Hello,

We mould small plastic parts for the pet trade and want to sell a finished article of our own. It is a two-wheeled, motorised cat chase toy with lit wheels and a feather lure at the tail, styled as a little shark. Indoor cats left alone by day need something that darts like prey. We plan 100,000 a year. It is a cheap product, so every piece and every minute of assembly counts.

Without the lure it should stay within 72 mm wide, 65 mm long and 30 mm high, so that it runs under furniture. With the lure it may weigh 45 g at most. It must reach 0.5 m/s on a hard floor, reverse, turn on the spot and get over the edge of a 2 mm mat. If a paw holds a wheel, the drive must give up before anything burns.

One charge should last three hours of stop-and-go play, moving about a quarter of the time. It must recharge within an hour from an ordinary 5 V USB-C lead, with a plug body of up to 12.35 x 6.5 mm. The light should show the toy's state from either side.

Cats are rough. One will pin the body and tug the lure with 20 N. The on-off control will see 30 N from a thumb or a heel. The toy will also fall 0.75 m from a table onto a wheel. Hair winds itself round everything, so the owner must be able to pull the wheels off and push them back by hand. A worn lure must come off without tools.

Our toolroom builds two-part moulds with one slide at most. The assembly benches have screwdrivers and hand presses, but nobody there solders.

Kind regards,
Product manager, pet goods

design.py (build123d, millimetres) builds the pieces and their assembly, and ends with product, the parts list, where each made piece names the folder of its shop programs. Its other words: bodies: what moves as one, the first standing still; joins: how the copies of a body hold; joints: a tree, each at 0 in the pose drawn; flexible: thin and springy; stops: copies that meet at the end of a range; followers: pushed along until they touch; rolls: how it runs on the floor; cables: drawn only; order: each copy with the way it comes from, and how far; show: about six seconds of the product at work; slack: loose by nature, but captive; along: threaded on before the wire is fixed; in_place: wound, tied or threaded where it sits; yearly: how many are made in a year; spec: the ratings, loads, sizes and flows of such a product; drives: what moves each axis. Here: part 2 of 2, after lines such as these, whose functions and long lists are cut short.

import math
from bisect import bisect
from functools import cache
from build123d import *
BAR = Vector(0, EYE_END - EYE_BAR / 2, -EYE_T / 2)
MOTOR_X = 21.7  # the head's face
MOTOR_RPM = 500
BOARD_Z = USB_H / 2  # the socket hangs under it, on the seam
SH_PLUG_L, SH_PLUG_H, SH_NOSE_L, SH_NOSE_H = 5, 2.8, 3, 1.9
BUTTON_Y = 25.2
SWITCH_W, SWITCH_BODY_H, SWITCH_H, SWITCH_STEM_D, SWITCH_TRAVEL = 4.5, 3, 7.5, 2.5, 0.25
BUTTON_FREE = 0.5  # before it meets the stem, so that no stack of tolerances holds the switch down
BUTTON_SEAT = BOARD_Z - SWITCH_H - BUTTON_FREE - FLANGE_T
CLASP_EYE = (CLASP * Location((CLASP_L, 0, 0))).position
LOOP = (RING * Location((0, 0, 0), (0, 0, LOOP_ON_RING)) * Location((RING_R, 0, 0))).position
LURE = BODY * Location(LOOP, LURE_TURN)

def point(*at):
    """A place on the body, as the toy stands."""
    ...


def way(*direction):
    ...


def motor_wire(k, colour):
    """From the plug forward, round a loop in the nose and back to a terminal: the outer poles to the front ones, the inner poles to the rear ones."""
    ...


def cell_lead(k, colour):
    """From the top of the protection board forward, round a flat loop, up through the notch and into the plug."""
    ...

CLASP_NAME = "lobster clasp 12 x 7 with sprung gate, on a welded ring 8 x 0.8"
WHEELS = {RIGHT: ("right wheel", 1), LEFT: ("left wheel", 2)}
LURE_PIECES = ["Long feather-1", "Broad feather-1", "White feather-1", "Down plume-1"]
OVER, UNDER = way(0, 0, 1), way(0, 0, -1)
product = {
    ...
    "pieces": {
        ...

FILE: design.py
        "Vibration switch": {"bought": "spring vibration sensor 2.6 x 7, surface mount, 12 V 5 mA", "material": "brass", "finish": "brass", "grams": 0.15},
        "Screw": {"bought": "TAPPING 1.7x6"},
        "Clasp": {"bought": CLASP_NAME, "material": "zinc", "finish": "chrome", "grams": 0.35},
        "Clasp gate": {"bought": CLASP_NAME, "material": "zinc", "finish": "chrome", "grams": 0.07},
        "Ring": {"bought": CLASP_NAME, "material": "stainless steel 304, hard drawn", "finish": "stainless steel", "grams": 0.09},
        "Cord loop": {"bought": "braided polyester cord 1.6, 45 long, knotted", "material": "cord", "finish": "white cord", "grams": 0.08},
        "Glue plug": {"bought": "hot-melt glue, EVA resin", "material": "resin", "finish": "white plastic", "grams": 0.15},
        "Long feather": {"bought": "turkey feather 85 mm, sterilised, dyed", "material": "feather", "finish": "#cbe3fc fabric", "grams": 0.12, "flexible": True},
        "Broad feather": {"bought": "turkey feather 75 mm, sterilised, dyed", "material": "feather", "finish": "#cbe3fc fabric", "grams": 0.12, "flexible": True},
        "White feather": {"bought": "marabou feather 65 mm, sterilised", "material": "feather", "finish": "#f3f8fe fabric", "grams": 0.06, "flexible": True},
        "Down plume": {"bought": "marabou feather 50 mm, sterilised, dyed", "material": "feather", "finish": "#d5e9fd fabric", "grams": 0.04, "flexible": True},
    },
    "bodies": {
        "body": ["Lower shell-1"],
        **{name: [f"Tyre-{k}", f"Hub-{k}", f"Axle-{k}", f"Motor shaft-{k}"] for name, k in WHEELS.values()},
        "button": ["Button-1"],
        "switch stem": ["Switch stem-1"],
        "clasp": ["Clasp-1", "Clasp gate-1"],
        "ring": ["Ring-1"],
        "lure": ["Cord loop-1", "Feather cap-1", "Glue plug-1", *LURE_PIECES],
    },
    "joins": [
        *[[f"Tyre-{k}", f"Hub-{k}", "overmould"] for k in (1, 2)],
        *[[f"Axle-{k}", f"Motor shaft-{k}", "press"] for k in (1, 2)],
        *[[f"Hub-{k}", f"Axle-{k}", "snap"] for k in (1, 2)],
        *[[part, "Main board-1", "solder"] for part in ("USB socket-1", "Motor socket-1", "Cell socket-1", "Tactile switch-1", "Vibration switch-1")],
        *[[f"{part} plug-1", f"{part} socket-1", "press"] for part in ("Motor", "Cell")],
        *[["Foam pad-1", part, "glue"] for part in ("Cell-1", "Lower shell-1")],
        ["Cell protection board-1", "Cell-1", "glue"],  # it comes welded to the cell's tabs and taped down
        *[[part, "Glue plug-1", "glue"] for part in ("Feather cap-1", "Cord loop-1", *LURE_PIECES)],
    ],
    "joints": [
        *[{"name": name, "type": "hinge", "on": "body", "moves": name, "at": point(side * MOTOR_X, 0, 0), "axis": [1, 0, 0]} for side, (name, k) in WHEELS.items()],
        {"name": "button", "type": "slide", "on": "body", "moves": "button", "at": point(0, BUTTON_Y, BUTTON_SEAT), "axis": OVER, "range": [0, BUTTON_FREE + SWITCH_TRAVEL]},
        {"name": "switch stem", "type": "slide", "on": "body", "moves": "switch stem", "at": point(0, BUTTON_Y, BOARD_Z - SWITCH_BODY_H), "axis": OVER, "range": [0, SWITCH_TRAVEL]},
        {"name": "clasp", "type": "hinge", "on": "body", "moves": "clasp", "at": point(BAR), "axis": [1, 0, 0], "slack": True},
        {"name": "ring", "type": "ball", "on": "clasp", "moves": "ring", "at": point(CLASP_EYE), "axis": [1, 0, 0], "slack": True},
        {"name": "lure", "type": "ball", "on": "ring", "moves": "lure", "at": point(LOOP), "axis": list(Plane(LURE).z_dir), "slack": True},
    ],
    "followers": [{"joint": "switch stem", "between": ["Switch stem-1", "Button-1"], "toward": -1}],
    "stops": [{"joint": "button", "at": 0, "between": ["Button-1", "Lower shell-1"]}, {"joint": "switch stem", "at": SWITCH_TRAVEL, "between": ["Switch stem-1", "Tactile switch-1"]}],
    "drives": [{"joint": name, "by": [f"Gear head-{k}", f"Motor shaft-{k}"], "rated": 0.0023, "peak": 0.0078, "speed": MOTOR_RPM * 6} for name, k in WHEELS.values()],
    "rolls": {"along": [0, -1, 0], "wheels": [[name, f"Tyre-{k}"] for name, k in WHEELS.values()]},
    # Rails: VBUS, 5 V 0.4 A from the USB-C socket to the switching charger U2, which gives the cell 0.4 A (1.7C, a good half hour) and loses under 0.2 W.
    # VBAT, 3.7 V 0.9 A peak from the protected cell, through the keyed plug at BT1. Its third lead is the thermistor, which U2 reads.
    # The controller U1 senses VBUS and the charger's status, and keeps the motors off while it is plugged in.
    # Motors: the dual bridge U3 (1.5 A, with dead time and thermal cut-out), four wires from the keyed plug at J2. Each takes 0.08 A free; U3 limits it to 0.43 A.
    # U1 reads each motor's current at its shunt: at 0.13 A the wheel spins against a wall and the toy backs off; over 0.3 A for 0.3 s it is held, and is switched off.
    # LEDs D1 and D2: three outputs of U1, on the board.
    # Tactile switch SW1 (on and off; off, U3 sleeps and both motors are cut off) and vibration switch SW2 (waking): inputs of U1, on the board. No brakes or encoders.
    "cables": [
        *[cell_lead(k, colour) for k, colour in enumerate(("red", "black", "yellow"))],
        *[motor_wire(k, colour) for k, colour in enumerate(("blue", "red", "red", "blue"))],
    ],
    "order": [
        {"put": ["Lower shell-1"]},
        {"put": ["Button-1"], "from": OVER, "travel": 20},
        {"put": ["Foam pad-1"], "from": OVER, "travel": 20},
        {"put": ["Cell-1", "Cell protection board-1"], "from": OVER, "travel": 20},
        *[step for side, (name, k) in WHEELS.items() for step in (
            {"group": f"{name} drive", "steps": [{"put": [f"Motor can-{k}", f"Gear head-{k}", f"Motor shaft-{k}"]}, {"put": [f"Axle-{k}"], "from": [side, 0, 0], "travel": 6}]},
            {"put": [f"@{name} drive"], "from": OVER, "travel": 20})],
        {"group": "electronics", "steps": [  # placed and reflowed with the board's other parts
            {"put": ["Main board-1"]},
            {"put": ["Vibration switch-1", "Motor socket-1", "Cell socket-1"], "from": OVER, "travel": 8},
            {"put": ["Tactile switch-1", "Switch stem-1"], "from": UNDER, "travel": 8},
            {"put": ["USB socket-1", "USB socket insert-1"], "from": UNDER, "travel": 12},
        ]},
        {"put": ["@electronics"], "from": OVER, "travel": 20},
        {"put": ["Motor plug-1"], "path": [way(0, -SH_NOSE_L - 0.3, 0), way(0, 0, 10)]},
        {"put": ["Cell plug-1"], "path": [way(-SH_NOSE_L - 0.3, 0, 0), way(0, 0, 10)]},
        {"put": ["Upper shell-1"], "from": OVER, "travel": 20},
        {"put": ["Screw-1", "Screw-2", "Screw-3"], "from": UNDER, "travel": 18},
        *[step for side, (name, k) in WHEELS.items() for step in (
            {"group": f"{name} moulding", "steps": [{"put": [f"Hub-{k}"]}, {"put": [f"Tyre-{k}"], "from": [side, 0, 0], "travel": 16}]},
            {"put": [f"@{name} moulding"], "from": [side, 0, 0], "travel": 15})],
        {"put": ["Clasp-1", "Clasp gate-1", "Ring-1"], "in_place": "opened"},
        {"put": ["Cord loop-1"], "in_place": "tied"},
        {"put": ["Feather cap-1"], "along": "Cord loop-1"},
        *[{"put": [part], "from": list(Plane(LURE).z_dir), "travel": 10} for part in LURE_PIECES],
        {"put": ["Glue plug-1"], "in_place": "poured"},
    ],
    "show": [
        {"move": {"button": BUTTON_FREE + SWITCH_TRAVEL}, "seconds": 0.3},
        {"light": True, "move": {"button": 0}, "seconds": 0.3},
        {"move": {"roll": 90, "lure.tilt": 12}, "seconds": 1},
        {"move": {"roll": 130, "lure.tilt": -12, "clasp": 8}, "seconds": 0.7},
        {"move": {"roll": 70, "lure.tilt": 10, "lure.lean": 8}, "seconds": 0.8},
        {"move": {"roll": 20, "lure.tilt": -10}, "seconds": 1.2},
        {"move": {"roll": 180, "lure.tilt": 10, "lure.lean": -8, "ring.tilt": 5}, "seconds": 1},
        {"move": {"roll": 200, "lure.tilt": 0, "lure.lean": 0, "ring.tilt": 0, "clasp": 0}, "seconds": 0.7},
    ],
    "spec": {"grams": 40, "volts": 3.7, "loads": [
        {"on": "Lower shell-1", "newtons": 20, "way": way(0, 1, 0), "at": point(BAR)},  # a cat pins the body and tugs the lure
        {"on": "Ring-1", "newtons": 20, "way": list(Plane(LURE).z_dir), "at": point(LOOP)},  # the same tug, on the links
        {"joint": "button", "newtons": 30},
    ]},
}
